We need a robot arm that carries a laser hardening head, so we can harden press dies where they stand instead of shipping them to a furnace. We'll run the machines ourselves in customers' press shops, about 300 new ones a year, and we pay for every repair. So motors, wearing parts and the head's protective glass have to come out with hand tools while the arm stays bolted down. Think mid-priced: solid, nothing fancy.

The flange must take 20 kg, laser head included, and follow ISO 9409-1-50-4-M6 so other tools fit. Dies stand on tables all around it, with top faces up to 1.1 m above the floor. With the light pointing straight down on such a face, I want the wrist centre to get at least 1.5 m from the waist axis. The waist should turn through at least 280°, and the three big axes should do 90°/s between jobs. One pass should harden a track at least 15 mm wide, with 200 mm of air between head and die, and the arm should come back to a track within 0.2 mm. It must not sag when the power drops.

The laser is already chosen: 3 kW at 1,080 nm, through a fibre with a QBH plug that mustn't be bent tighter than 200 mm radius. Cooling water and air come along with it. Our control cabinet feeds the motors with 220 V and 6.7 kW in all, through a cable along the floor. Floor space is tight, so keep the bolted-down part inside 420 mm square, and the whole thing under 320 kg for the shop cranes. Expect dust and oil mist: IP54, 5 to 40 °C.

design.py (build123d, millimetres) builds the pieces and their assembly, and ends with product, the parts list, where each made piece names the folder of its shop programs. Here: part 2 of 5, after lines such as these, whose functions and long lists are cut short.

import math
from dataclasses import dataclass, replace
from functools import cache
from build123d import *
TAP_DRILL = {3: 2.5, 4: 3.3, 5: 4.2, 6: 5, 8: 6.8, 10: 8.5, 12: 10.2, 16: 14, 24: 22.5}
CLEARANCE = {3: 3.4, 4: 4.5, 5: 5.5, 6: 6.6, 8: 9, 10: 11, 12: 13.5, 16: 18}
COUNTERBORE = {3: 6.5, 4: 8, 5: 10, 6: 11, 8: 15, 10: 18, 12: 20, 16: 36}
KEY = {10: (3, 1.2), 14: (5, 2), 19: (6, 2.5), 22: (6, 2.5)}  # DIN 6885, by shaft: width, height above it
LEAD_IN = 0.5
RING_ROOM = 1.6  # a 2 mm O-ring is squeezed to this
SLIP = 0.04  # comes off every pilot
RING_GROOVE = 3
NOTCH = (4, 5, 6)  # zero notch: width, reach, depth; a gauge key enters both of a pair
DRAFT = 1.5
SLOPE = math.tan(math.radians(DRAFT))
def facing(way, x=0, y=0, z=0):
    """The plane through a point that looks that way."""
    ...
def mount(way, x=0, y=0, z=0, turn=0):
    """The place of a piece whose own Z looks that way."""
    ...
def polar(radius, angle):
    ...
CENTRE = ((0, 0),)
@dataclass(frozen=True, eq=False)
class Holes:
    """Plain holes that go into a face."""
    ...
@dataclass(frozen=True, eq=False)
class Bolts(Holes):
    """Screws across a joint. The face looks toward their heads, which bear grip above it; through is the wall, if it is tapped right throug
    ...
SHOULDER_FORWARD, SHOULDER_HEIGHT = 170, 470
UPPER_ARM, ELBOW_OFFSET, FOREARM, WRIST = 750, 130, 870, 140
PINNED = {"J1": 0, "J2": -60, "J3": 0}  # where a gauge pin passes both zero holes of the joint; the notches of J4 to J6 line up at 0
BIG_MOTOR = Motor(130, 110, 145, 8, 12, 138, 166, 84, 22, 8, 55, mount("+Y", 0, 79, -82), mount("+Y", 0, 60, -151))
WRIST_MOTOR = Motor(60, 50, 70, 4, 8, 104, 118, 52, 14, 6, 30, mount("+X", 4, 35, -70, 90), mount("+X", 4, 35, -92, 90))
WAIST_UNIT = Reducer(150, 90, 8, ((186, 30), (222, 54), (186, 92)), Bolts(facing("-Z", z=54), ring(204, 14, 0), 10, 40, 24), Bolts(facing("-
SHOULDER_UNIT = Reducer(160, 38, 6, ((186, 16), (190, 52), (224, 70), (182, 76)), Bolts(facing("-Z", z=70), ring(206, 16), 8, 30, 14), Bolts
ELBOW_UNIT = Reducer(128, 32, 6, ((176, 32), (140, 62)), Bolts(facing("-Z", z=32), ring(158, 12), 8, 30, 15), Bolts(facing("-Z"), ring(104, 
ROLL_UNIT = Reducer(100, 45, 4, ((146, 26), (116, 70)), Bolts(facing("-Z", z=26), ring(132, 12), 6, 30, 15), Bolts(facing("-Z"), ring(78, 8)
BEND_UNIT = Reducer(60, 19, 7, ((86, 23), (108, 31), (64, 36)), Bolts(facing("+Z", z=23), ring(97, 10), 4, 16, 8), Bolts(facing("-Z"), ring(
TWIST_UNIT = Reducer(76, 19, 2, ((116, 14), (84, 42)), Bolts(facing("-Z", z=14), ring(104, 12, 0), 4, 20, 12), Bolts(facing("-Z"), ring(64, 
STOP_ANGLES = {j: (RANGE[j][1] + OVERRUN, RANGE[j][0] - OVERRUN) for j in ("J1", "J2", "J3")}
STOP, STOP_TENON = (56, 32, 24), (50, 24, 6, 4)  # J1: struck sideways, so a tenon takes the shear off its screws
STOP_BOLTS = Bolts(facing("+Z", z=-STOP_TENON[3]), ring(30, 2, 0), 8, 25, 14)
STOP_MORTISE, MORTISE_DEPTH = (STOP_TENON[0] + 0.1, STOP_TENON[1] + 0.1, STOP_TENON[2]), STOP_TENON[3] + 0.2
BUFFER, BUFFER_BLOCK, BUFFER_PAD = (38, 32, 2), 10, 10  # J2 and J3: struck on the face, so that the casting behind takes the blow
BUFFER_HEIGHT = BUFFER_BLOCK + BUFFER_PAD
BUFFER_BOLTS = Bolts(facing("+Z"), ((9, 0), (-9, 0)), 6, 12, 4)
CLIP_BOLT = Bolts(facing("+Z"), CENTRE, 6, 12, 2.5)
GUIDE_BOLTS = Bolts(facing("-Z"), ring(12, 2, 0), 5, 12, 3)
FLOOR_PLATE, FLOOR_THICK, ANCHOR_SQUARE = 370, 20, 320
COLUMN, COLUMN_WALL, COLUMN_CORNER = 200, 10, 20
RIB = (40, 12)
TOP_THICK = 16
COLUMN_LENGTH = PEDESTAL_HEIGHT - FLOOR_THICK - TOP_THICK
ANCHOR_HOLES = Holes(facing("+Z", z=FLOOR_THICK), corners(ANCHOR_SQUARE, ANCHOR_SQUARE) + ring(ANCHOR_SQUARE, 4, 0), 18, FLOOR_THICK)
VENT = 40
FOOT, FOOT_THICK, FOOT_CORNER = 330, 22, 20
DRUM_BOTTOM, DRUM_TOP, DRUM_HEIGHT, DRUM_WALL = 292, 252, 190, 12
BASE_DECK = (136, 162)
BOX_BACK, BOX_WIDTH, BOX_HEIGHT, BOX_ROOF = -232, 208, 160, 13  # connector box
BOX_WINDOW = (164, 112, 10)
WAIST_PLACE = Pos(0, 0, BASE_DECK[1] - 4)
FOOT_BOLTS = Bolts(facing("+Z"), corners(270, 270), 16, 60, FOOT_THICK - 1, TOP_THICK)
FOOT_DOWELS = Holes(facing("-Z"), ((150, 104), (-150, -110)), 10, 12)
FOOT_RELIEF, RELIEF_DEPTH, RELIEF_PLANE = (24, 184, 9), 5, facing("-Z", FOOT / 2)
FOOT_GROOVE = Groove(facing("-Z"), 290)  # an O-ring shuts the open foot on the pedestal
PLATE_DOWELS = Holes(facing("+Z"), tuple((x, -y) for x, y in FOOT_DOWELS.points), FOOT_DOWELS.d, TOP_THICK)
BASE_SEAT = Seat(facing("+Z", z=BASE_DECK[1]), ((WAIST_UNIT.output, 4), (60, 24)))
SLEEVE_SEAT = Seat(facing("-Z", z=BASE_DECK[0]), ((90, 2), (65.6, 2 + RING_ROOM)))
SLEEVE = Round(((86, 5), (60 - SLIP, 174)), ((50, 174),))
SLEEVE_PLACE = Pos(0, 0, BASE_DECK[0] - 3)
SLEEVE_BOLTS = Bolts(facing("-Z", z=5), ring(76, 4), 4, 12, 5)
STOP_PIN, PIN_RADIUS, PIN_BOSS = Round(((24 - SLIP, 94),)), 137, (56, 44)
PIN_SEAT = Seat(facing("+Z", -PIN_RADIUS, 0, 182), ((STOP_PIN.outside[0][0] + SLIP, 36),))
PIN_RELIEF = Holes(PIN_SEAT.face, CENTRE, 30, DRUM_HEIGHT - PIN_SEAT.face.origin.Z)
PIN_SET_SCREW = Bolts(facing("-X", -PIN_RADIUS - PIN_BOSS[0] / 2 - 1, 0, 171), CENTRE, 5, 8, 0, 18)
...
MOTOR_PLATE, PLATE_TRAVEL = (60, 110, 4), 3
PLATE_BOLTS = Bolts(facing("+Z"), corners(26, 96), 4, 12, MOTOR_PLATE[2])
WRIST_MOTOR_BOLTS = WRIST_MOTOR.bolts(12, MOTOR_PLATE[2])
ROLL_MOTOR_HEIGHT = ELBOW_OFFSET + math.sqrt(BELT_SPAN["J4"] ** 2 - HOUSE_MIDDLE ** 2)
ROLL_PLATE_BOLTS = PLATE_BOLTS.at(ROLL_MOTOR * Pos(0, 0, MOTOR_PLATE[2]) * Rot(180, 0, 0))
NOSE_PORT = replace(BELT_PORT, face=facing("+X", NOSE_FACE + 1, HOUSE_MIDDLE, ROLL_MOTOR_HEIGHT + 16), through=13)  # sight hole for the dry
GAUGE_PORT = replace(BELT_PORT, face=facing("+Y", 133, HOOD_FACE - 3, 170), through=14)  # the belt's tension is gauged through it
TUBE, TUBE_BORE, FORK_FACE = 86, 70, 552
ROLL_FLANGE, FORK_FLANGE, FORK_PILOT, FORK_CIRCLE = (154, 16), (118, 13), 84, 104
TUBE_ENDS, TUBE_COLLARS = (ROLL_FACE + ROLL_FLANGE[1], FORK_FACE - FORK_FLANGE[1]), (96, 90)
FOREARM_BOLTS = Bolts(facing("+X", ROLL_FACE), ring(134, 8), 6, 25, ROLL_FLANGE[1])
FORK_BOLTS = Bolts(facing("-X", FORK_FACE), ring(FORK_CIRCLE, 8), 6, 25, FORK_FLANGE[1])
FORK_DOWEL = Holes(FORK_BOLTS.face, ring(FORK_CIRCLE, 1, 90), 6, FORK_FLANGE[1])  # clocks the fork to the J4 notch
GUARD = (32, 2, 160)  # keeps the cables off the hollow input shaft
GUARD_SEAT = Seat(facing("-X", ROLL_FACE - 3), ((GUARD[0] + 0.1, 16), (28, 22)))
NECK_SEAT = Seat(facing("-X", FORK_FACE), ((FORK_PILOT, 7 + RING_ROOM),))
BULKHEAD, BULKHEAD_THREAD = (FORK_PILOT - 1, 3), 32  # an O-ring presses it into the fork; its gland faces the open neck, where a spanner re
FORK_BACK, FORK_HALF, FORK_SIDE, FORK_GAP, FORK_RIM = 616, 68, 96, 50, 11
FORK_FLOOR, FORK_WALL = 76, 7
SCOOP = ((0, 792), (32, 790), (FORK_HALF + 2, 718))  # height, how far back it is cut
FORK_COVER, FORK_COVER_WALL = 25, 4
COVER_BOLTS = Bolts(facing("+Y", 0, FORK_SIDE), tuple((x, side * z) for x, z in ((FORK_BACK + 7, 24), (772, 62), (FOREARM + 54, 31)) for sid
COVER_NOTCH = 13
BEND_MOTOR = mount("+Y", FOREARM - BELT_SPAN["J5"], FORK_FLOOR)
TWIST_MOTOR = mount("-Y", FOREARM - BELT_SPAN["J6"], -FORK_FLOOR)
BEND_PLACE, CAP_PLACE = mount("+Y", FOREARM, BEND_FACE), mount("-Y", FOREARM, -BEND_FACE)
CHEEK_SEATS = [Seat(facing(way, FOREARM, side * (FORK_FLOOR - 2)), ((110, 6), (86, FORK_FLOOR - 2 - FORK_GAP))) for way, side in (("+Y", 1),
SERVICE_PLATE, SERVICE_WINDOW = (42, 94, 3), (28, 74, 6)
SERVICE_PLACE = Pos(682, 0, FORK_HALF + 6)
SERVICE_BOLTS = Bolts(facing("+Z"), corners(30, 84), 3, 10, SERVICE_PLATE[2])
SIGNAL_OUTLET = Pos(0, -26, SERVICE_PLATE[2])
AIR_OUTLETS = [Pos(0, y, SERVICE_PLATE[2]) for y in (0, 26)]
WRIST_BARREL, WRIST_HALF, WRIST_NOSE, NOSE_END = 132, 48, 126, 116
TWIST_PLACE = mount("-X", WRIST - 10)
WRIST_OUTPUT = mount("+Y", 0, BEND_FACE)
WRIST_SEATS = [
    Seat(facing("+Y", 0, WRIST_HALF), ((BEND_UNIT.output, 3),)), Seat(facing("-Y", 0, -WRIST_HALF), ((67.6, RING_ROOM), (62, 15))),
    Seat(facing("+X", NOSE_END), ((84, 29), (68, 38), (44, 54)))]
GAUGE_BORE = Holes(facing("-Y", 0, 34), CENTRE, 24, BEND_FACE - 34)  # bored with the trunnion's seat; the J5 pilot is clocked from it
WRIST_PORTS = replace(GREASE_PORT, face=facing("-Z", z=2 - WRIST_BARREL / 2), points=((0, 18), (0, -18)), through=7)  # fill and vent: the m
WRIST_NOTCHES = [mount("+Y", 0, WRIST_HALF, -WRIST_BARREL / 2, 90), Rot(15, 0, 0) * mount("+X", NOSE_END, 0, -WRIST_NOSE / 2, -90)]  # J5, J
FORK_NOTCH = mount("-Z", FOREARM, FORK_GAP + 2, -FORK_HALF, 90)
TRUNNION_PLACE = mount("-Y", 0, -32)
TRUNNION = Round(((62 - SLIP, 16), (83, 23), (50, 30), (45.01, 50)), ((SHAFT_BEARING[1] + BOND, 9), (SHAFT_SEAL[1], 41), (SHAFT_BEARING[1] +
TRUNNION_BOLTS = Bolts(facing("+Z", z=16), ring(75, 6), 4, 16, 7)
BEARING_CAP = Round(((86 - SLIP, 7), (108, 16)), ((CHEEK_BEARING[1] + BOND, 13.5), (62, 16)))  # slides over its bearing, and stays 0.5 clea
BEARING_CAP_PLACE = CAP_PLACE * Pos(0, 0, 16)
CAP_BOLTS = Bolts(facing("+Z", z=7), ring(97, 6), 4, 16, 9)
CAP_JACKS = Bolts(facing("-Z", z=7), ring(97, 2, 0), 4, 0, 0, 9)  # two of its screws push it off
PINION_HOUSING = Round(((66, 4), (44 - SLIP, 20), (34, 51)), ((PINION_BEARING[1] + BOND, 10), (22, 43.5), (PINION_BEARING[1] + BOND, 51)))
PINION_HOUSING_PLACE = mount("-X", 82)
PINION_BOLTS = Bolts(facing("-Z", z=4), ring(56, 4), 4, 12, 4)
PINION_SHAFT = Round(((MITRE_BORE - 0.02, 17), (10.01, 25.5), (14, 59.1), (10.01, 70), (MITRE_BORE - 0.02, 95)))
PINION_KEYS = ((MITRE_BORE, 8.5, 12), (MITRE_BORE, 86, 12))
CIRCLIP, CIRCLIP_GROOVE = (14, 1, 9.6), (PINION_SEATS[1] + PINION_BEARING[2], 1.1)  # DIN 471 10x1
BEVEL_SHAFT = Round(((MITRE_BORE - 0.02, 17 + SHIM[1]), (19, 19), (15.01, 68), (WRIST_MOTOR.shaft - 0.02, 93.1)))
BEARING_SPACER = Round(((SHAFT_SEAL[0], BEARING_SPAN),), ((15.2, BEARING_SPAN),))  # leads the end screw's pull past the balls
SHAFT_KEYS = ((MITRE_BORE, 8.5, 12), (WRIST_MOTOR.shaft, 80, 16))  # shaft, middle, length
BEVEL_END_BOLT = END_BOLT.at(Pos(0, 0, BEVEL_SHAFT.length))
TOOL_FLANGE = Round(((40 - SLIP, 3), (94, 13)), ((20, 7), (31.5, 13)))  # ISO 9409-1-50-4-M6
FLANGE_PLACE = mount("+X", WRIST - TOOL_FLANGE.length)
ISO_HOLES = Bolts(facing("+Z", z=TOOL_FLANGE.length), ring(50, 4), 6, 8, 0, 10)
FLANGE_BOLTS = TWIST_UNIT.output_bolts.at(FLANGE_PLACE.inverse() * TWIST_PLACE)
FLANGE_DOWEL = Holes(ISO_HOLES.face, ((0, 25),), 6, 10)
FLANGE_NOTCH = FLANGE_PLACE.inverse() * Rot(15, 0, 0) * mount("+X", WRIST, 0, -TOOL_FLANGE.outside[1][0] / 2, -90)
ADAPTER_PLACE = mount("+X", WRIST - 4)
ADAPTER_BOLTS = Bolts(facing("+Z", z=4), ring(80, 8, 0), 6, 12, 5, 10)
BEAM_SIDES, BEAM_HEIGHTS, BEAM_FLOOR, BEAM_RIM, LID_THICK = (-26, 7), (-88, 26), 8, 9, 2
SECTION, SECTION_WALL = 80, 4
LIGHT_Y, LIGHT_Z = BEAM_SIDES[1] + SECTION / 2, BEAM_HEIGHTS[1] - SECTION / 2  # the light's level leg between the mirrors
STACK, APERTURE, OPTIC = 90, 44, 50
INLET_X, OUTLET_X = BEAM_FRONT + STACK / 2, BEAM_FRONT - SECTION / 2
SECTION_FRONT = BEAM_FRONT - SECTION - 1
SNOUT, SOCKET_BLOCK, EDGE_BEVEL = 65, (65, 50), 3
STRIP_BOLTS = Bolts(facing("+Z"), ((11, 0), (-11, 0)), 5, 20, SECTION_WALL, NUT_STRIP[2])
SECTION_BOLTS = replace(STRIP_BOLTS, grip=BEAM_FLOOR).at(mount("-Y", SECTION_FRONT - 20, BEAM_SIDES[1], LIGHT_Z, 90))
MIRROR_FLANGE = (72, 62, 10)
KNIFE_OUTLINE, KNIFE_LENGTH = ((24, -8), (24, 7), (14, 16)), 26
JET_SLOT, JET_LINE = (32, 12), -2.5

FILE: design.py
KNIFE_PORT = Bolts(facing("+Y", 0, 16, 16), CENTRE, 8, 6)
KNIFE_PLUG = Bolts(facing("+X", KNIFE_OUTLINE[0][0], JET_LINE, 12.5), CENTRE, 5, 8)  # a set screw with sealant shuts the gallery
KNIFE_WAYS = [  # inlet, gallery and five jets: about 500 l/min at 8 bar
    Holes(KNIFE_PORT.face, CENTRE, TAP_DRILL[8], 20), Holes(KNIFE_PLUG.face, CENTRE, TAP_DRILL[5], 36), Holes(facing("-Z", 0, JET_LINE), tuple((5 * k, 0) for k in range(-2, 3)), 1.4, 10.7)]
WATER_HOSE, AIR_HOSE = 6, 8
HOSE_PORT = Bolts(facing("+Z"), CENTRE, 8, 6)
HOSE_MOUTH = mount("+X", 24, 0, 13)
COLLIMATOR_PORTS = [mount(way, INLET_X + side * STACK / 2, LIGHT_Y - 32, 72, turn) for way, side, turn in (("-X", -1, -90), ("+X", 1, 58))]
SOCKET_PORTS = [mount(way, INLET_X + 24, LIGHT_Y + side * SOCKET_BLOCK[1] / 2, 166, turn) for way, side, turn in (("-Y", -1, 90), ("+Y", 1, 180))]
MIRROR_PORTS = [Pos(0, y, MIRROR_FLANGE[2]) for y in (16, -16)]
SPACER_STRAP = mount("+X", INLET_X + SNOUT / 2, LIGHT_Y + 5, 138)
FOLD_STRAPS = [mount("+X", INLET_X + STACK / 2, LIGHT_Y + 19, -18), mount("+Y", INLET_X - 22, LIGHT_Y + STACK / 2, -10)]
RECEIVER_HEIGHT, FIBRE_PLUG_HEIGHT = 49, 125
FIBRE_NIPPLES = [Pos(-18, y, 66) for y in (5, -5)]  # the plug's own water, in and out
MAST, MAST_FOOT, MAST_OFFSET = (16, 30, 410), (45, SECTION, 12), 6
MAST_PLACE = Pos(SECTION_FRONT - MAST_FOOT[0] / 2, LIGHT_Y, BEAM_HEIGHTS[1])
MAST_FOOT_BOLTS = [replace(STRIP_BOLTS, grip=MAST_FOOT[2] - 2).at(Pos(0, side * 28, 0)) for side in (1, -1)]
MAST_BOLTS = Bolts(facing("-Z", 0, MAST_OFFSET, MAST_FOOT[2]), ((0, 8), (0, -8)), 6, 16, 5.5)
STRIP_PLACES = [bolts.face.offset(-SECTION_WALL).location for bolts in (SECTION_BOLTS, *(pair.at(MAST_PLACE) for pair in MAST_FOOT_BOLTS))]
MAST_CLIP = mount("+Z", 0, MAST_OFFSET, MAST_FOOT[2] + MAST[2], -78)


# ---------------------------------------------------------------- features
CUT = Mode.SUBTRACT


def outline(plane, points):
    """A closed outline through (x, y) or (x, y, corner radius)."""
    turning = sum(a[0] * b[1] - a[1] * b[0] for a, b in zip(points, [*points[1:], points[0]]))
    with BuildSketch(plane) as sketch:
        Polygon(*[p[:2] for p in (points if turning > 0 else points[::-1])], align=None)
        for x, y, radius in (p for p in points if len(p) > 2):
            fillet(sketch.vertices().sort_by_distance((x, y, 0))[0], radius)
    return sketch.sketch


def oblong(plane, width, height, radius=0):
    with BuildSketch(plane) as sketch:
        RectangleRounded(width, height, radius) if radius else Rectangle(width, height)
    return sketch.sketch


def slot(plane, length, width):
    with BuildSketch(plane) as sketch:
        SlotOverall(length, width)
    return sketch.sketch


def disc(plane, d):
    with BuildSketch(plane) as sketch:
        Circle(d / 2)
    return sketch.sketch


def hexagon(plane, across):
    with BuildSketch(plane) as sketch:
        RegularPolygon(across / 2, 6, major_radius=False)
    return sketch.sketch


def mirrored(points):
    """Half an outline, and its mirror image across the sketch's Y axis."""
    return [*points, *[(-p[0], *p[1:]) for p in reversed(points) if p[0]]]


def block(xs, ys, zs, mode=Mode.ADD):
    with Locations((sum(xs) / 2, sum(ys) / 2, sum(zs) / 2)):
        Box(*(abs(b - a) for a, b in (xs, ys, zs)), mode=mode)


def rod(d, z0, z1, plane=Plane.XY, mode=Mode.ADD):
    extrude(disc(plane.offset(z0), d), z1 - z0, mode=mode)


def spin(points, plane=Plane.XY, mode=Mode.ADD):
    """Revolves (radius, height) about the plane's normal."""
    revolve(outline(Plane(plane.origin, plane.x_dir, -plane.y_dir), points), Axis(plane.origin, plane.z_dir), mode=mode)


def stepped(steps, hollow=False, start=0):
    """(radius, z) along a stepped shaft or bore, with a lead-in on every edge that stands out."""
    way, points = (1 if hollow else -1), []
    for k, (d, end) in enumerate(steps):
        stands_out = [not 0 <= n < len(steps) or way * (steps[n][0] - d) > 3 * LEAD_IN for n in (k - 1, k + 1)]
        points += [(d / 2 + way * LEAD_IN, start), (d / 2, start + LEAD_IN)] if stands_out[0] else [(d / 2, start)]
        points += [(d / 2, end - LEAD_IN), (d / 2 + way * LEAD_IN, end)] if stands_out[1] else [(d / 2, end)]
        start = end
    return points


def turned(shape, mode=Mode.ADD):
    spin(stepped(shape.outside) + (stepped(shape.inside, True) or [(0, 0), (0, shape.length)])[::-1], mode=mode)


def bore(*seats):
    for seat in seats:
        points, top = [(0, 0)], 0
        for d, depth in seat.steps:
            points += [(d / 2 + LEAD_IN, -top), (d / 2, -top - LEAD_IN), (d / 2, -depth)]
            top = depth
        spin(points + [(0, -top)], seat.face, CUT)


def sink(holes, profile):
    with BuildPart(mode=Mode.PRIVATE) as tool:
        spin([(0, profile[0][1]), *profile, (0, profile[-1][1])])
    with Locations(*holes.places()):
        add(tool.part, mode=CUT)


def drill(*patterns):
    for holes in patterns:
        sink(holes, [(holes.d / 2, 0), (holes.d / 2, -holes.length)])


def tap(*patterns):
    for b in patterns:
        core = [] if b.through else [(TAP_DRILL[b.d] / 2, -b.thread), (TAP_DRILL[b.d] / 2, -b.drilled)]
        sink(b, [(b.d / 2, 0), (b.d / 2, -b.thread), *core])


def clear(bolts, sunk=0, across=None):
    """Clearance holes, with a counterbore or spot face that rises sunk above the heads' seat."""
    hole, head = CLEARANCE[bolts.d] / 2, (across or COUNTERBORE[bolts.d]) / 2
    sink(bolts, [(hole, 0), (hole, bolts.grip), *([(head, bolts.grip), (head, bolts.grip + sunk)] if sunk else [])])


def spot_face(holes, d, height):
    sink(holes, [(d / 2, 0), (d / 2, height)])


def groove(*grooves):
    for g in grooves:
        outer = g.outside / 2
        spin([(outer - RING_GROOVE, 0), (outer, 0), (outer, -RING_ROOM), (outer - RING_GROOVE, -RING_ROOM)], g.face, CUT)


def notch(*places):
    """Zero notches in a rim; each place's X points out of it."""
    for place in places:
        extrude(slot(Plane(place), 2 * NOTCH[1], NOTCH[0]), -NOTCH[2], mode=CUT)


def boss(place, d, height):
    """A drafted boss that ends at place."""
    spin([(0, 0), (d / 2, 0), (d / 2 + 2 * SLOPE * height, -height), (0, -height)], Plane(place))


def keyway_reach(shaft):
    return shaft / 2 + KEY[shaft][1] + 0.3


def keyway(shaft, z0, z1):
    block((0, keyway_reach(shaft)), (-KEY[shaft][0] / 2, KEY[shaft][0] / 2), (z0, z1), CUT)


def key(shaft, middle, length, mode=Mode.ADD):
    """A parallel key on the +X side of a shaft, or its seat."""
    width, proud = KEY[shaft]
    with BuildSketch(facing("+X", shaft / 2 + proud - width, 0, middle)) as plan:
        SlotOverall(length, width, rotation=90)
    extrude(plan.sketch, width, mode=mode)


def flank(teeth, module, backlash):
    """(radius, half the tooth's angle in degrees) up an involute flank of 20 degrees, from root to tip."""
    pitch = module * teeth / 2
    base, root, tip = pitch * math.cos(math.radians(20)), pitch - 1.25 * module, pitch + module
    unrolled = lambda r: math.tan(a := math.acos(min(base / r, 1))) - a
    half = (math.pi * module / 2 - backlash) / (2 * pitch) + unrolled(pitch)
    return [(r, math.degrees(half - unrolled(r))) for r in (root, pitch, tip)]


def toothed(plane, teeth, side):
    """A wheel's outline, with a tooth on +X."""
    with BuildSketch(mode=Mode.PRIVATE) as tooth:
        with BuildLine():
            up, down = ([polar(r, way * a) for r, a in side] for way in (-1, 1))
            ThreePointArc(*up)
            Line(up[2], down[2])
            ThreePointArc(*down[::-1])
            Polyline(down[0], (side[0][0] - 1, 0), up[0])
        make_face()
    with BuildSketch(plane) as sketch:
        Circle(side[0][0] + 0.01)
        with PolarLocations(0, teeth):
            add(tooth.sketch)
    return sketch.sketch


def belt_grooves(teeth, top):
    root, low, high, _, mouth = groove_side(teeth)
    with BuildSketch(mode=Mode.PRIVATE) as gap:
        with BuildLine():
            ThreePointArc(low, (root[0] - GROOVE_ROOT, 0), (low[0], -low[1]))
            for side in (1, -1):
                wall = Line((low[0], side * low[1]), (high[0], side * high[1]))
                TangentArc(wall @ 1, (mouth[0], side * mouth[1]), tangent=wall % 1)
            Polyline(mouth, (mouth[0] + 1, mouth[1]), (mouth[0] + 1, -mouth[1]), (mouth[0], -mouth[1]))
        make_face()
    with BuildSketch(Plane.XY.offset(top)) as grooves:
        with PolarLocations(0, teeth):
            add(gap.sketch)
    extrude(grooves.sketch, PULLEY_FACE, (0, 0, -1), mode=CUT)


# ---------------------------------------------------------------- outer shapes of the castings
@cache
def base_skin():
    with BuildPart() as skin:
        extrude(oblong(Plane.XY, FOOT, FOOT, FOOT_CORNER), FOOT_THICK, taper=DRAFT)
        fillet(skin.edges().group_by(Axis.Z)[-1], 4)
        spin([(0, FOOT_THICK), (DRUM_BOTTOM / 2, FOOT_THICK), (DRUM_TOP / 2, DRUM_HEIGHT, 3), (0, DRUM_HEIGHT)])
        fillet(skin.edges().filter_by(GeomType.CIRCLE).filter_by(lambda e: abs(e.radius - DRUM_BOTTOM / 2) < 0.1), 12)
        half = BOX_WIDTH / 2
        extrude(outline(facing("+X", BOX_BACK), mirrored([(half, 0), (half - SLOPE * BOX_HEIGHT, BOX_HEIGHT, 8)])), -BOX_BACK - 60)
        boss(PIN_SEAT.face.location, *PIN_BOSS)
        boss(BASE_ZERO.face.location, 18, BASE_ZERO.face.origin.Z - BOX_HEIGHT + 2)
    return skin.part


def upright_side(y):
    """The shoulder ring and the neck that carries it."""
    radius = SHOULDER_RING / 2
    chin = polar(radius, -47)
    with BuildSketch(facing("-Y", 0, y)) as side:
        with BuildLine():
            back, front = (SHOULDER_FORWARD - radius, SHOULDER_HEIGHT), (SHOULDER_FORWARD + chin[0], SHOULDER_HEIGHT + chin[1])
            ThreePointArc(front, (SHOULDER_FORWARD, SHOULDER_HEIGHT + radius), back)
            Polyline(back, (back[0], DISC_TOP - 4), (125, DISC_TOP - 4), front)
        make_face()
    return side.sketch


@cache
def upright_skin():
    inner, outer = SHOULDER_SIDES
    with BuildPart() as skin:
        extrude(upright_side(BUTTRESS), BUTTRESS - inner)
        extrude(outline(Plane.YZ, [(outer, 620), (outer, 440), (BUTTRESS + 8, 384), (BUTTRESS + 8, 620)]), 320, mode=CUT)
        fillet(skin.edges().group_by(Axis.Y)[-1].sort_by(Axis.Z)[-1], 60)
        fillet([e for e in skin.edges().filter_by(Axis.X, reverse=True) if e.bounding_box().min.Y > outer - 1], 5)
        fillet(skin.edges().group_by(Axis.Y)[0], 4)
        spin([(0, 0), (92, 0), (104, BUTTRESS), (0, BUTTRESS)], SHOULDER_MOTOR_SEAT.face, CUT)
        half = BUFFER[0] / 2 + 2
        for place, side in zip(SHOULDER_BUFFERS, (1, -1)):  # a bracket behind each buffer
            flank = Plane(place * Pos(0, -side * BUFFER[1] / 2, 0) * Rot(90, 0, 0))
            extrude(outline(flank, [(-half, 0), (half, 0), (half, -14), *BRACKET_ROOTS[side < 0]]), BUFFER[1] + (13 if side > 0 else 26), (0, 1, 0))
        block((-BORING_ROOM, BORING_ROOM), (-BORING_ROOM - 2, 0), (TURRET_DECK, SHOULDER_HEIGHT + 20), CUT)
        extrude(slot(SHOULDER_ZERO.face.shift_origin(SHOULDER_ZERO.face.origin + (12, 0, 0)).rotated((0, -PINNED["J2"], 0)), 46, 22), -SHOULDER_ZERO.length)
        extrude(oblong(*NECK_PAD, 2), -24)
    return skin.part


@cache
def turret_skin():
    with BuildPart() as skin:
        spin([(0, SKIRT_BOTTOM), (SKIRT / 2, SKIRT_BOTTOM), (SKIRT / 2 + 1.2, DISC_BOTTOM), (DISC / 2, DISC_BOTTOM), (DISC / 2 - 0.5, DISC_TOP, 3),
              (CHAMBER / 2 + 2, DISC_TOP + 3, 8), (CHAMBER / 2, TURRET_DECK, 10), (0, TURRET_DECK)])
        for angle, reach, width, height in ((TURRET_LUG_ANGLE, TURRET_LUG, 44, 20), (TURRET_LUG_ANGLE + 180, TURRET_LUG, 44, 20), (0, 152, 22, 9), (-72, 152, 22, 9), (ZERO_POST[1], TURRET_LUG, 22, TURRET_ZERO.length)):
            extrude(oblong(Plane(Rot(0, 0, angle) * Pos(reach - 35, 0, DISC_BOTTOM)), 70, width, 6), height, taper=2 * DRAFT)
        extrude(oblong(WAIST_MOTOR_SEAT.face.offset(DISC_BOTTOM - MOTOR_PAD), 128, 138, 14), MOTOR_PAD - DISC_BOTTOM, taper=DRAFT)
        add(upright_skin())
        for clip in (TURRET_CLIP, MOTOR_CLIP):
            boss(clip, 18, clip.position.Z - TURRET_DECK + 2)
        boss(*DECK_BOSS)
    return skin.part


def arm_beam(wall=0):
    """The beam's sections: flat toward the joints, bevelled outward from the crease."""
    loft([outline(Plane.XY.offset(z), mirrored([(half - 4 - wall, ARM_INNER - wall, 16 - wall), (half - wall, ARM_CREASE), (half - 12 - 0.7 * wall, ARM_OUTER + wall, 20 - wall)])) for z, half in ARM_ROWS])


def lug_section(depth):
    (width, height, corner), draft = ARM_LUG_SIZE, SLOPE * (LUG_LENGTH - depth)
    return oblong(ARM_LUG.offset(-depth), width - 2 * draft, height - 2 * draft, corner - draft)


@cache
def arm_blank():
    """The upper arm before its two mouths are cut."""
    with BuildPart() as skin:
        arm_beam()
        for z, radius, _ in ARM_HUBS:
            depth = HUB_FACE - ARM_CREASE
            spin([(0, 0), (radius, 0), (radius + SLOPE * depth, depth), (radius - 6, HUB_FACE - ARM_OUTER + 14), (0, HUB_FACE - ARM_OUTER + 14)], facing("-Y", 0, HUB_FACE, z))
            fillet(skin.edges().filter_by(GeomType.BSPLINE).filter_by(lambda e: abs(e.center().Z - z) < radius + HUB_BLEND), HUB_BLEND)
        loft([lug_section(0), lug_section(LUG_KNEE), oblong(ARM_LUG.offset(-LUG_LENGTH), *LUG_ROOT)], ruled=True)
        extrude(oblong(facing("+Y", 0, ARM_INNER - 2, UPPER_ARM - ELBOW_STOP_RADIUS - 1), ELBOW_STOP[0] + 8, ELBOW_STOP[1] + 2, 5), ELBOW_STOP_END - ARM_INNER + 2, taper=DRAFT)
        extrude(oblong(facing("+Y", 0, ARM_INNER - 2, UPPER_ARM - 92), ELBOW_STOP[0] - 2, 20), HUB_FACE - ARM_INNER, taper=DRAFT)  # ties it to the hub
        extrude(slot(Plane(EAR_ZERO.face.location * Pos(-12, 0, 0)), EAR_WIDTH + 24, EAR_WIDTH), -50, taper=-DRAFT)
        with BuildSketch(facing("+X", 0, ARM_CREASE - 12, ARM_BOSS_HEIGHT)):
            SlotCenterToCenter(26, 26)
        extrude(amount=ARM_BOSS_FACE, both=True)
    return skin.part


@cache
def arm_mouths():
    with BuildPart() as mouths:
        for points in (LOWER_MOUTH, UPPER_MOUTH):
            extrude(outline(Plane.YZ, points), 110, both=True)
    return mouths.part


@cache
def arm_skin():
    with BuildPart() as skin:
        add(arm_blank())
        add(arm_mouths(), mode=CUT)
    return skin.part


def house_section(x, bottom, inset=0, corner=6):
    """The bevelled roof of the J4 motor's house; it falls both ways from the parting."""
    half, top, bevel = HOUSE_HALF - inset, HOUSE_TOP - inset, HOUSE_BEVEL - 0.6 * inset
    side = lambda way: [(HOUSE_MIDDLE + way * half, bottom + 2, corner), (HOUSE_MIDDLE + way * half, top - bevel, corner), (HOUSE_MIDDLE + way * (half - bevel), top - 1, corner)]
    return outline(facing("+X", x), [(0, bottom), *side(1), (0, top + 0.4), *side(-1)[::-1]])


@cache
def elbow_skin():
    with BuildPart() as skin:
        extrude(house_section(HOUSE_BACK, 46), HOUSE_FRONT + 1.5 - HOUSE_BACK)
        extrude(outline(Plane.XY, [(HOUSE_BACK + 1, 0), (HOUSE_BACK + 4, 100), (HOUSE_BACK - 9, 100), (HOUSE_BACK - 9, -100), (HOUSE_BACK + 4, -100)]), HOUSE_SILL + 20, mode=CUT)
        extrude(house_section(HOUSE_BACK, HOUSE_SILL - 1), ELBOW_WALL)
        extrude(outline(Plane.XY, [(HOUSE_FRONT + 1, 0, 100), (HOUSE_FRONT - 2, 100), (HOUSE_FRONT + 9, 100), (HOUSE_FRONT + 9, -100), (HOUSE_FRONT - 2, -100)]), 300, mode=CUT)
        fillet([e for e in skin.edges() if e.bounding_box().min.X > HOUSE_FRONT - 3 and abs(e.center().Y) > HOUSE_MIDDLE], 5.5)
        spin([(0, HOUSE_FRONT - 6), (33, HOUSE_FRONT - 6), (31, NOSE_FACE, 4), (0, NOSE_FACE)], facing("+X", 0, HOUSE_MIDDLE, ROLL_MOTOR_HEIGHT))
        fillet(skin.edges(Select.NEW), 4)
        spin([(0, 0), (12.5, 0), (14, -5), (0, -5)], NOSE_PORT.face.offset(1))
        for place in REAR_BOLTS.places():
            spin([(0, 0), (6.5, 0), (6.5, -17), (0, -25)], Plane(place))
        spin([(0, 0), (ELBOW_BARREL / 2, 0), (ELBOW_BARREL / 2 - SLOPE * ELBOW_FACE, -ELBOW_FACE), (ELBOW_BARREL / 2 - 14, 16 - ELBOW_FACE), (0, 16 - ELBOW_FACE)], facing("+Y", 0, ELBOW_FACE))
        box = oblong(HOOD_PLANE.offset(-HOOD_FACE), HOOD[0] + 28, HOOD[1] + 24, HOOD[2] + 10)
        extrude(box, HOOD_FACE, taper=DRAFT)
        extrude(box, -8, taper=20)
        barrel, shroud = ROLL_BARREL / 2, ROLL_SHROUD / 2
        spin([(0, 40), (52, 40), (barrel, 125, 60), (barrel, 212, 1), (shroud, 213), (shroud, ROLL_FACE - 3), (0, ROLL_FACE - 3)], facing("+X", 0, 0, ELBOW_OFFSET))
        for rail in RAILS:
            half, end = RAIL[0] / 2, RAIL[1] / 2
            extrude(outline(rail, mirrored([(half, -end, 4), (half + 1.6, -HOUSE_MIDDLE), (half, end, 4)])), -24)
            extrude(outline(rail.offset(-13), mirrored([(half + 7, 9 - end), (half + 8.6, -HOUSE_MIDDLE), (half + 7, end - 9)])), 8, taper=45)  # blends it into the roof
        boss(GLAND_PLACE, GLAND_PLATE[0] + 2, 12)
        for angle, side in zip(STOP_ANGLES["J3"], (1, -1)):  # the lugs that meet the J3 buffers
            lug = [(side * (ELBOW_STOP[0] / 2 + BUFFER_HEIGHT + SLOPE * ELBOW_STOP_END + u), -v, *corner) for u, v, *corner in ELBOW_LUG]
            extrude(outline(Plane(Rot(0, -angle, 0) * mount("-Y")), lug), -ELBOW_LUG_END, taper=DRAFT)
        boss(ELBOW_PIP, 12, 22)
        for place in SIDE_HOLES.places():
            boss(place, 14, 12)
        boss(GAUGE_PORT.face.offset(2).location, 28, 12)
        spin([(0, 0), (ELBOW_BARREL / 2 + 2, 0), (ELBOW_BARREL / 2 + 3, 30), (0, 30)], ELBOW_SEAT.face, CUT)
    return skin.part


def hood(wall=0):
    """A box with bevelled corners, whose end falls away above and below a blunt ridge."""
    with BuildPart(mode=Mode.PRIVATE) as shape:
        a, b, bevel = HOOD[0] / 2 - wall, HOOD[1] / 2 - wall, HOOD_BEVEL - 0.6 * wall
        section = [(x, y, 16 - wall) for x, y in ((a - bevel, -b), (a, bevel - b), (a, b - bevel), (a - bevel, b))]
        extrude(outline(HOOD_PLANE, mirrored(section)), HOOD_END - HOOD_FACE + 10, taper=DRAFT)
        end = HOOD_END - 1.1 * wall
        extrude(outline(Plane.YZ, [(HOOD_FACE - 1, -80), (end - 44, -80), (end + 3, 68, 30 - wall), (end - 22, 120), (HOOD_FACE - 1, 120)]), 100, both=True, mode=Mode.INTERSECT)
        fillet([e for e in shape.edges() if e.bounding_box().min.Y > HOOD_FACE + 50 and not (e.length > 110 and e.geom_type == GeomType.LINE)], 10 - wall)
    return shape.part


@cache
def hood_skin():
    with BuildPart() as skin:
        add(hood())
        extrude(oblong(HOOD_PLANE, *HOOD_FLANGE), COVER_FLANGE, taper=DRAFT)
    return skin.part


def dome(wall=0):
    plane = facing("-X", HOUSE_BACK, HOUSE_MIDDLE, (HOUSE_SILL + HOUSE_TOP) / 2)
    with BuildPart(mode=Mode.PRIVATE) as shape:
        extrude(oblong(plane, 2 * (HOUSE_HALF - 5 - wall), HOUSE_TOP - HOUSE_SILL - 4 - 2 * wall, 38 - wall), REAR_COVER_DEPTH - wall, taper=3)
        fillet(shape.edges().group_by(Axis.X)[0], 30 - wall)
    return shape.part


@cache
def rear_cover_skin():
    with BuildPart() as skin:
        loft([house_section(HOUSE_BACK, HOUSE_SILL - 1), house_section(HOUSE_BACK - COVER_FLANGE, HOUSE_SILL - 0.7, 0.3)], ruled=True)
        for place in REAR_BOLTS.places(COVER_FLANGE):
            boss(place, 13, COVER_FLANGE)
        add(dome())
    return skin.part


def forearm_ends():
    """(radius, x) over the spigot and flange at either end."""
    return (stepped(((ROLL_HUB.inside[-1][0] - HUB_PLAY, ROLL_FACE), (ROLL_FLANGE[0], TUBE_ENDS[0])), start=ROLL_FACE - 3),
            stepped(((FORK_FLANGE[0], FORK_FACE), (FORK_PILOT - SLIP, FORK_FACE + 4)), start=TUBE_ENDS[1]))


@cache
def forearm_skin():
    with BuildPart() as skin:
        (rear_end, front_end), (back, front), (wide, narrow) = forearm_ends(), TUBE_ENDS, TUBE_COLLARS
        points = rear_end + [(wide / 2, back), (wide / 2, back + 5), (TUBE / 2, back + 16), (TUBE / 2, front - 10), (narrow / 2, front - 5), (narrow / 2, front)] + front_end
        spin([(0, points[0][1]), *points, (0, points[-1][1])], Plane.YZ)
    return skin.part


def fork_side(y, inset=0):
    """The outline of a cheek and of its cover."""
    half, back = FORK_HALF - inset, FORK_BACK + inset
    with BuildSketch(facing("+Y", 0, y)) as side:
        with BuildLine():
            Polyline((FOREARM, half), (back + SLOPE * half, half), (back, 0), (back + SLOPE * half, -half), (FOREARM, -half))
            ThreePointArc((FOREARM, -half), (FOREARM + half, 0), (FOREARM, half))
        make_face()
        fillet(side.vertices().group_by(Axis.X)[1], 30 - inset)
    return side.sketch


def scoop(wall=0):
    """The gap between the cheeks, which slopes back above and below for the wrist's swing."""
    rows = [(-z, x) for z, x in SCOOP[:0:-1]] + list(SCOOP)
    loft([oblong(facing("+Z", x + 150, 0, z - math.copysign(0.6 * wall, z) * bool(z)), 300 + 2 * wall, 2 * (FORK_GAP + SLOPE * abs(z) + wall), 6 + wall) for z, x in rows], ruled=True, mode=CUT)


@cache
def fork_skin():
    with BuildPart() as skin:
        extrude(fork_side(0), FORK_SIDE, both=True)
        scoop()
        for side in (1, -1):
            loft([oblong(facing("+Z", 788, 0, side * (FORK_HALF - 12)), 80, 2 * FORK_GAP, 8), oblong(facing("+Z", 786, 0, side * (FORK_HALF + 1)), 108, 2 * FORK_GAP + 24, 12)], ruled=True, mode=CUT)
        for x, wider, higher in ((FORK_FACE, 0.5, 0), (FORK_FACE + 25, 2, 0.5), (FORK_FACE + 50, 10, 2), (FORK_FACE + 75, 27, 5), (FORK_FACE + 100, 30, 7)):
            with BuildSketch(facing("+X", x)):
                Ellipse(FORK_FLANGE[0] / 2 + wider, FORK_FLANGE[0] / 2 + higher)
        loft()
        extrude(oblong(Plane(SERVICE_PLACE).offset(-7), SERVICE_PLATE[0] + 20, SERVICE_PLATE[1] + 20, 13), 7, taper=45)
    return skin.part


def cheek_cover(wall=0):
    with BuildPart(mode=Mode.PRIVATE) as shape:
        extrude(fork_side(FORK_SIDE, wall), FORK_COVER - wall, taper=8)
        fillet(shape.edges().group_by(Axis.Y)[-1], 14 - wall)
        split(bisect_by=Plane((FORK_BACK, FORK_SIDE + 8, 0), z_dir=(-1, 2, 0)).offset(-wall), keep=Keep.BOTTOM)
    return shape.part


@cache
def wrist_skin():
    with BuildPart() as skin:
        rod(WRIST_BARREL, -WRIST_HALF, WRIST_HALF, Plane.XZ)
        fillet(skin.edges().filter_by(GeomType.CIRCLE), 2)
        spin([(0, 20), (45, 20), (45, 75, 6), (WRIST_NOSE / 2, 99, 6), (WRIST_NOSE / 2, NOSE_END), (0, NOSE_END)], Plane.YZ)
    return skin.part

# ---------------------------------------------------------------- rooms in the castings
@cache
def base_room():
    with BuildPart() as room:
        spin([(0, 0), (DRUM_BOTTOM / 2 - DRUM_WALL + 2, 0), (DRUM_TOP / 2 - DRUM_WALL + 6, BASE_DECK[0], 8), (0, BASE_DECK[0])])
        extrude(oblong(Plane(PANEL_PLACE), *BOX_WINDOW), -20)
        extrude(oblong(Plane(PANEL_PLACE).offset(-18), BOX_WIDTH - 28, BOX_HEIGHT - 2 * BOX_ROOF, 8), BOX_BACK + 92)
        for post in (Plane(TRUNK_CLIP), EARTH_BOLT.face):
            spin([(0, 0), (10, 0), (14, -70), (0, -70)], post, CUT)
        rod(PIN_BOSS[0], -PIN_BOSS[1], 0, PIN_SEAT.face, CUT)
    return room.part


@cache
def base_well():
    with BuildPart() as well:
        spin([(0, BASE_DECK[1]), (DRUM_TOP / 2 - DRUM_WALL, BASE_DECK[1], 4), (DRUM_TOP / 2 - DRUM_WALL + 1.5, DRUM_HEIGHT), (0, DRUM_HEIGHT)])
    return well.part


@cache
def turret_room():
    with BuildPart() as room:
        spin([(0, SKIRT_BOTTOM), (90, SKIRT_BOTTOM), (90, 250), (108, 256, 5), (108, TURRET_DECK - 18, 6), (0, TURRET_DECK - 18)])
        spin([(0, 0), (52, 0), (52, -67, 6), (0, -67)], WAIST_MOTOR_SEAT.face)
        neck = [(56, 270), (118, 270, 10), (188, 338, 6), (120, 348, 60), (56, 404, 10)]
        extrude(outline(facing("-Y", 0, BUTTRESS - 14), neck), BUTTRESS - SHOULDER_SIDES[0] - 28)
    return room.part


@cache
def arm_room():
    with BuildPart() as room:
        arm_beam(ARM_WALL)
        for z, radius, floor in ARM_HUBS:
            spin([(0, 0), (radius - 12, 0, 5), (radius - 12, 90), (0, 90)], facing("-Y", 0, floor, z))
        for z, width in MOUTH_LIPS:
            extrude(oblong(facing("-Y", 0, ARM_CREASE, z), width, 50, 12), ARM_CREASE - ARM_OUTER + 2)
        for place in ARM_BOSSES:
            extrude(slot(Plane(place * Pos(-13, 0, 0)), 44, 18), -18, mode=CUT)
        extrude(oblong(facing("-Y", 0, ARM_INNER, ARM_LUG.origin.Z), 2 * ARM_ROWS[0][1], LUG_BACKING[0]), ARM_WALL + LUG_BACKING[1], mode=CUT)
    return room.part


@cache
def elbow_room():
    with BuildPart() as room:
        extrude(house_section(HOUSE_BACK + ELBOW_WALL, 96, ELBOW_WALL), HOUSE_FRONT - HOUSE_BACK - 2 * ELBOW_WALL)
        extrude(house_section(HOUSE_BACK, HOUSE_SILL + ELBOW_WALL, ELBOW_WALL), ELBOW_WALL)
        for x, y in PLUG_BOLTS.points:
            extrude(slot(Plane(PLUG_PLACE * Pos(x + math.copysign((PLUG_LUG[0] - PLUG_LUG[1]) / 2, x), y)), *PLUG_LUG), -PLUG_BOLTS.through, mode=CUT)
        extrude(oblong(HOOD_PLANE.offset(-18), HOOD[0] + 6, HOOD[1] + 2, HOOD[2]), 20 - HOOD_FACE)
        extrude(oblong(HOOD_PLANE, *HOOD_MOUTH), -18)
        block((0, 120), (2, HOOD_FACE - 18), (57, 104))
        extrude(house_section(96, 56, ELBOW_WALL), HOUSE_FRONT - ELBOW_WALL - 96)
        extrude(oblong(ELBOW_MOTOR_SEAT.face, *ELBOW_MOTOR_PAD), -4, mode=CUT)
        spin([(0, -36), (67, -36), (67, -20, 5), (44, -20), (44, 6), (0, 6)], facing("+Y"))
        inside = ROLL_BARREL / 2 - ELBOW_WALL
        spin([(0, 56), (46, 56), (inside, 128, 50), (inside, 196, 5), (0, 196)], facing("+X", 0, 0, ELBOW_OFFSET))
        spin([(0, 140), (27.5, 140), (26.5, NOSE_FACE - 12, 2), (0, NOSE_FACE - 12)], facing("+X", 0, HOUSE_MIDDLE, ROLL_MOTOR_HEIGHT))
        for side in (1, -1):
            extrude(oblong(Plane(ROLL_PLATE_BOLTS.face.location * Pos(0, side * 54, -3)), 44, 30, 4), -36, mode=CUT)
        for place in ROLL_PLATE_BOLTS.places():
            rod(13, -4, 0, Plane(place), CUT)
    return room.part


@cache
def forearm_room():
    with BuildPart() as room:
        spin([(0, ROLL_FACE + 19), (TUBE_BORE / 2, ROLL_FACE + 19, 8), (TUBE_BORE / 2, FORK_FACE + 4), (0, FORK_FACE + 4)], Plane.YZ)
    return room.part


@cache
def fork_room():
    with BuildPart() as room:
        extrude(fork_side(0, FORK_WALL), FORK_FLOOR - 14, both=True)
        block((SCOOP[1][1] - 2 * FORK_WALL, FOREARM + FORK_HALF), (-FORK_SIDE, FORK_SIDE), (-FORK_HALF, FORK_HALF), CUT)
        scoop(FORK_WALL)
        spin([(0, FORK_FACE), (38, FORK_FACE), (38, FORK_FACE + 18), (50, FORK_FACE + 34), (52, FORK_BACK + 30), (0, FORK_BACK + 30)], Plane.YZ)
        extrude(oblong(Plane(SERVICE_PLACE), *SERVICE_WINDOW), -16)
        back, front = BEND_MOTOR.position.X, TWIST_MOTOR.position.X
        for side, motor in ((1, BEND_MOTOR), (-1, TWIST_MOTOR)):
            extrude(fork_side(side * FORK_SIDE, FORK_RIM), side * (FORK_FLOOR - 2 - FORK_SIDE))
            extrude(oblong(facing("+Y", (back + front) / 2, side * FORK_FLOOR), front - back + WRIST_MOTOR.frame + 2 * PLATE_TRAVEL + 2, 82, 5), -side * 15)
            for place in PLATE_BOLTS.at(motor).places():
                rod(12, -3, 0, Plane(place), CUT)
    return room.part


@cache
def cheek_cover_room():
    with BuildPart() as room:
        add(cheek_cover(FORK_COVER_WALL))
        for place in COVER_BOLTS.places():
            spin([(0, 0), (COVER_NOTCH / 2 + 3, 0), (COVER_NOTCH / 2 + 4.5, FORK_COVER), (0, FORK_COVER)], Plane(place), CUT)
    return room.part


@cache
def wrist_room():
    with BuildPart() as room:
        spin([(0, -33), (WRIST_BARREL / 2 - 8, -33, 5), (WRIST_BARREL / 2 - 8, 34, 5), (0, 34)], facing("+Y"))
        spin([(0, 30), (30, 30), (32, 62, 4), (0, 62)], Plane.YZ)
    return room.part


# ---------------------------------------------------------------- pedestal
def make_floor_plate():
    with BuildPart() as piece:
        extrude(oblong(Plane.XY, FLOOR_PLATE, FLOOR_PLATE, 5), FLOOR_THICK)
        rod(VENT, 0, FLOOR_THICK, mode=CUT)
        drill(ANCHOR_HOLES)
    return piece.part


def make_column():
    with BuildPart() as piece:
        extrude(oblong(Plane.XY, COLUMN, COLUMN, COLUMN_CORNER), COLUMN_LENGTH)
        extrude(oblong(Plane.XY, COLUMN - 2 * COLUMN_WALL, COLUMN - 2 * COLUMN_WALL, COLUMN_CORNER - COLUMN_WALL), COLUMN_LENGTH, mode=CUT)
    return piece.part


def make_rib():
    with BuildPart() as piece:
        extrude(oblong(Plane.XY, *RIB), COLUMN_LENGTH)
    return piece.part


def make_top_plate():
    with BuildPart() as piece:
        extrude(oblong(Plane.XY, FOOT, FOOT, 5), -TOP_THICK)
        tap(FOOT_BOLTS)
        drill(PLATE_DOWELS)
    return piece.part


# ---------------------------------------------------------------- castings
def make_base():
    with BuildPart() as piece:
        add(base_skin())
        add([base_room(), base_well()], mode=CUT)
        bore(BASE_SEAT, SLEEVE_SEAT, PIN_SEAT)
        spot_face(PIN_RELIEF, PIN_RELIEF.d, PIN_RELIEF.length)
        spot_face(DRAIN_PORT, 18, 9)
        groove(FOOT_GROOVE)
        extrude(oblong(RELIEF_PLANE, *FOOT_RELIEF), -RELIEF_DEPTH, mode=CUT)
        clear(FOOT_BOLTS, 2)
        clear(WAIST_UNIT.output_bolts.at(WAIST_PLACE), 3)
        tap(SLEEVE_BOLTS.at(SLEEVE_PLACE), PANEL_BOLTS.at(PANEL_PLACE), CLIP_BOLT.at(TRUNK_CLIP), EARTH_BOLT, PIN_SET_SCREW, DRAIN_PORT)
        drill(FOOT_DOWELS, BASE_ZERO, DRAIN_WELL, DRAIN_GALLERY)
    return piece.part


def make_turret():
    with BuildPart() as piece:
        add(turret_skin())
        add(turret_room(), mode=CUT)
        bore(SKIRT_SEAT, SEAL_SEAT, WAIST_MOTOR_SEAT, SHOULDER_SEAT, SHOULDER_MOTOR_SEAT)
        groove(*MOTOR_GROOVES)
        extrude(oblong(Plane(WAIST_STOP), 92, STOP[1] + 1), 6, mode=CUT)
        extrude(oblong(Plane(WAIST_STOP), *STOP_MORTISE), -MORTISE_DEPTH, mode=CUT)
        spot_face(TURRET_PORTS, 18, 2)
        spot_face(EYE_BOLT, EYE_COLLAR + 2, 4)
        drill(TURRET_ZERO, SHOULDER_ZERO)
        tap(WAIST_UNIT.case_bolts.at(WAIST_PLACE), SHOULDER_UNIT.case_bolts.at(SHOULDER_PLACE), BIG_MOTOR_BOLTS.at(WAIST_MOTOR), BIG_MOTOR_BOLTS.at(SHOULDER_MOTOR))
        tap(STOP_BOLTS.at(WAIST_STOP), *map(BUFFER_BOLTS.at, SHOULDER_BUFFERS), CLIP_BOLT.at(TURRET_CLIP), CLIP_BOLT.at(MOTOR_CLIP), TURRET_PORTS, SHOULDER_VENT, EYE_BOLT)
    return piece.part


def make_upper_arm():
    with BuildPart() as piece:
        add(arm_skin())
        add(arm_room(), mode=CUT)
        bore(*ARM_SEATS)
        clear(SHOULDER_UNIT.output_bolts.at(LOWER_HUB), 3)
        clear(ELBOW_UNIT.output_bolts.at(UPPER_HUB), 3)
        for place in ARM_CLAMPS:
            clear(CLAMP_BOLT.at(place), 3)
        for port in ARM_PORTS:
            spot_face(port, 18, 3)
        for place in ELBOW_BUFFERS:
            extrude(oblong(Plane(place), ELBOW_STOP[1] + 6, BUFFER[1] + 2), 6, mode=CUT)
        tap(*ARM_PORTS, ELBOW_BUFFER_BOLTS, *map(BOSS_HOLES.at, ARM_BOSSES))
        drill(LUG_ZERO, EAR_ZERO)
    return piece.part


def make_elbow_housing():
    with BuildPart() as piece:
        add(elbow_skin())
        add(elbow_room(), mode=CUT)
        bore(ELBOW_SEAT, ELBOW_MOTOR_SEAT, ROLL_SEAT, GLAND_SEAT)
        for port in (NOSE_PORT, GAUGE_PORT, ELBOW_VENT):
            spot_face(port, port.d + 7, 2)
        drill(ELBOW_ZERO)
        notch(ROLL_NOTCHES[0])
        tap(ELBOW_UNIT.case_bolts.at(ELBOW_PLACE), ELBOW_MOTOR_BOLTS.at(ELBOW_MOTOR_PLACE), ROLL_UNIT.case_bolts.at(ROLL_PLACE), ROLL_PLATE_BOLTS)
        tap(HOOD_BOLTS, REAR_BOLTS, PLUG_BOLTS.at(PLUG_PLACE), GLAND_BOLTS.at(GLAND_PLACE), RAIL_HOLES, SIDE_HOLES, NOSE_PORT, GAUGE_PORT, ELBOW_VENT)
    return piece.part


def make_motor_hood():
    with BuildPart() as piece:
        add(hood_skin())
        add(hood(HOOD_WALL), mode=CUT)
        clear(HOOD_BOLTS)
    return piece.part


def make_rear_cover():
    with BuildPart() as piece:
        add(rear_cover_skin())
        add(dome(HOOD_WALL), mode=CUT)
        clear(REAR_BOLTS)
    return piece.part


def make_forearm():
    with BuildPart() as piece:
        add(forearm_skin())
        add(forearm_room(), mode=CUT)
        bore(GUARD_SEAT)
        clear(FOREARM_BOLTS)
        clear(FORK_BOLTS)
        drill(FORK_DOWEL.opposite())
        notch(ROLL_NOTCHES[1])
    return piece.part


def make_fork():
    with BuildPart() as piece:
        add(fork_skin())
        add(fork_room(), mode=CUT)
        bore(NECK_SEAT, *CHEEK_SEATS)
        tap(FORK_BOLTS, BEND_UNIT.case_bolts.at(BEND_PLACE), CAP_BOLTS.at(BEARING_CAP_PLACE), PLATE_BOLTS.at(BEND_MOTOR), PLATE_BOLTS.at(TWIST_MOTOR))
        tap(COVER_BOLTS, COVER_BOLTS.at(Rot(180, 0, 0)), SERVICE_BOLTS.at(SERVICE_PLACE))
        drill(FORK_DOWEL)
        notch(FORK_NOTCH)
    return piece.part


def make_fork_cover():
    with BuildPart() as piece:
        add(cheek_cover())
        add(cheek_cover_room(), mode=CUT)
        clear(COVER_BOLTS, FORK_COVER, COVER_NOTCH)
    return piece.part


def make_wrist_body():
    with BuildPart() as piece:
        add(wrist_skin())
        add(wrist_room(), mode=CUT)
        bore(*WRIST_SEATS)
        clear(BEND_UNIT.output_bolts.at(WRIST_OUTPUT), 2)
        spot_face(WRIST_PORTS, 16, 2)
        tap(TRUNNION_BOLTS.at(TRUNNION_PLACE), TWIST_UNIT.case_bolts.at(TWIST_PLACE), PINION_BOLTS.at(PINION_HOUSING_PLACE), WRIST_PORTS)
        drill(GAUGE_BORE)
        notch(*WRIST_NOTCHES)
    return piece.part


# ---------------------------------------------------------------- gears, pulleys and shafts
def make_cable_sleeve():
    with BuildPart() as piece:
        turned(SLEEVE)
        clear(SLEEVE_BOLTS)
    return piece.part


def make_centre_gear():
    with BuildPart() as piece:
        extrude(toothed(Plane.XY, GEAR_TEETH, flank(GEAR_TEETH, MODULE, BACKLASH)), GEAR.length)
        turned(GEAR, Mode.INTERSECT)
        clear(GEAR_BOLTS, 8)
    return piece.part


def make_waist_pinion():
    with BuildPart() as piece:
        extrude(toothed(Plane.XY, PINION_TEETH, flank(PINION_TEETH, MODULE, BACKLASH)), PINION.length)
        turned(PINION, Mode.INTERSECT)
        keyway(BIG_MOTOR.shaft, 0, PINION.length)
    return piece.part


def keyed_pulley(shape, teeth):
    with BuildPart() as piece:
        turned(shape)
        belt_grooves(teeth, shape.length)
        keyway(WRIST_MOTOR.shaft, 0, shape.length)
    return piece.part


def make_wrist_pulley():
    return keyed_pulley(WRIST_PULLEY, WRIST_TEETH)


def make_roll_pulley():
    return keyed_pulley(ROLL_PULLEY, ROLL_TEETH)


def make_hollow_pulley():
    with BuildPart() as piece:
        turned(HOLLOW_PULLEY)
        belt_grooves(ROLL_TEETH, HOLLOW_PULLEY.length)
        tap(*HOLLOW_SET_SCREWS)
    return piece.part


def make_roll_hub():
    with BuildPart() as piece:
        turned(ROLL_HUB)
        clear(HUB_BOLTS, 10)
        tap(FOREARM_BOLTS.at(ROLL_HUB_PLACE.inverse()))
    return piece.part


def washer(d, thick, hole):
    with BuildPart() as piece:
        rod(d, 0, thick)
        rod(hole, 0, thick, mode=CUT)
    return piece.part


def make_pulley_flange():
    return washer(*END_WASHER, CLEARANCE[END_BOLT.d])


def make_pinion_washer():
    return washer(*PINION_WASHER, CLEARANCE[END_BOLT.d])


def make_motor_plate():
    with BuildPart() as piece:
        extrude(oblong(Plane.XY, *MOTOR_PLATE[:2]), MOTOR_PLATE[2])
        chamfer(piece.edges().filter_by(Axis.Z), 8)
        rod(WRIST_MOTOR.pilot + 0.4, 0, MOTOR_PLATE[2], mode=CUT)
        with BuildSketch():
            with Locations(*PLATE_BOLTS.points):
                SlotCenterToCenter(2 * PLATE_TRAVEL, CLEARANCE[PLATE_BOLTS.d])
        extrude(amount=MOTOR_PLATE[2], mode=CUT)
        tap(WRIST_MOTOR_BOLTS)
    return piece.part


def make_cable_guard():
    return washer(GUARD[0], GUARD[2], GUARD[0] - 2 * GUARD[1])


def make_trunnion():
    with BuildPart() as piece:
        turned(TRUNNION)
        clear(TRUNNION_BOLTS)
    return piece.part


def make_bearing_cap():
    with BuildPart() as piece:
        turned(BEARING_CAP)
        clear(CAP_BOLTS)
        tap(CAP_JACKS)
    return piece.part


def make_bearing_spacer():
    with BuildPart() as piece:
        turned(BEARING_SPACER)
    return piece.part


def make_bevel_shaft():
    with BuildPart() as piece:
        turned(BEVEL_SHAFT)
        for seat in SHAFT_KEYS:
            key(*seat, mode=CUT)
        tap(BEVEL_END_BOLT)
    return piece.part


def make_pinion_housing():
    with BuildPart() as piece:
        turned(PINION_HOUSING)
        clear(PINION_BOLTS)
    return piece.part


def make_pinion_shaft():
    with BuildPart() as piece:
        turned(PINION_SHAFT)
        with Locations((0, 0, CIRCLIP_GROOVE[0])):
            add(washer(CIRCLIP[0], CIRCLIP_GROOVE[1], CIRCLIP[2]), mode=CUT)
        for seat in PINION_KEYS:
            key(*seat, mode=CUT)
    return piece.part


def make_tool_flange():
    with BuildPart() as piece:
        turned(TOOL_FLANGE)
        clear(FLANGE_BOLTS, 8)
        tap(ISO_HOLES, ADAPTER_BOLTS.at(FLANGE_PLACE.inverse() * ADAPTER_PLACE))
        drill(FLANGE_DOWEL)
        notch(FLANGE_NOTCH)
    return piece.part

# ---------------------------------------------------------------- plates and stops
def make_connector_plate():
    with BuildPart() as piece:
        extrude(oblong(Plane.XY, *PANEL[:2], 6), PANEL[2])
        extrude(oblong(Plane(POWER_INLET), *POWER_CUTOUT), -PANEL[2], mode=CUT)
        for place, thread in ((ENCODER_INLET, ENCODER_THREAD), *((p, SERVICE_THREAD) for p in (SIGNAL_INLET, *AIR_INLETS))):
            rod(thread + 0.4, -PANEL[2], 0, Plane(place), CUT)
        clear(PANEL_BOLTS)
        tap(POWER_BOLTS.at(POWER_INLET), SPACER_STUDS)
    return piece.part


def make_battery_board():
    with BuildPart() as piece:
        extrude(oblong(Plane.XY, *BOARD[:2]), BOARD[2])
        drill(Holes(facing("-Z"), BOARD_BOLTS.points, 3.2, BOARD[2]), HOLDER_HOLES)
    return piece.part


def make_gland_plate():
    with BuildPart() as piece:
        rod(GLAND_PLATE[0], 0, GLAND_PLATE[1])
        extrude(slot(Plane(Rot(0, 0, GUIDE_ANGLE + 90) * Pos(GUIDE_REACH / 2, 0)), GUIDE_REACH + GUIDE_EAR, GUIDE_EAR), GLAND_PLATE[1])
        rod(GLAND_THREAD + 0.4, 0, GLAND_PLATE[1], mode=CUT)
        clear(GLAND_BOLTS)
        clear(GUIDE_BOLTS.at(GUIDE_PLACE))
    return piece.part


def make_plug_plate():
    width, height, thick = PLUG_PLATE
    with BuildPart() as piece:
        extrude(outline(Plane.XY, mirrored([(width / 2, -height / 2, PLUG_CORNERS[0]), (width / 2, height / 2, PLUG_CORNERS[1])])), thick)
        for place, thread in ((REAR_GLAND, BULKHEAD_THREAD), *((p, SERVICE_THREAD) for p in AIR_LINKS)):
            rod(thread + 0.4, -thick, 0, Plane(place), CUT)
        for place, ways in WRIST_PLUGS.values():
            extrude(oblong(Plane(place), PLUG_PITCH * ways + PLUG_CUTOUT[0], PLUG_CUTOUT[1]), -thick, mode=CUT)
        clear(PLUG_BOLTS)
    return piece.part


def make_wrist_bulkhead():
    return washer(*BULKHEAD, BULKHEAD_THREAD + 0.4)


def make_service_plate():
    with BuildPart() as piece:
        extrude(oblong(Plane.XY, *SERVICE_PLATE[:2], 4), SERVICE_PLATE[2])
        for place in (SIGNAL_OUTLET, *AIR_OUTLETS):
            rod(SERVICE_THREAD + 0.4, -SERVICE_PLATE[2], 0, Plane(place), CUT)
        clear(SERVICE_BOLTS)
    return piece.part


def make_stop_block():
    with BuildPart() as piece:
        extrude(oblong(Plane.XY, *STOP[:2], 2), STOP[2])
        extrude(oblong(Plane.XY, *STOP_TENON[:3]), -STOP_TENON[3])
        clear(STOP_BOLTS, STOP[2])
    return piece.part


def make_stop_pin():
    with BuildPart() as piece:
        turned(STOP_PIN)
    return piece.part
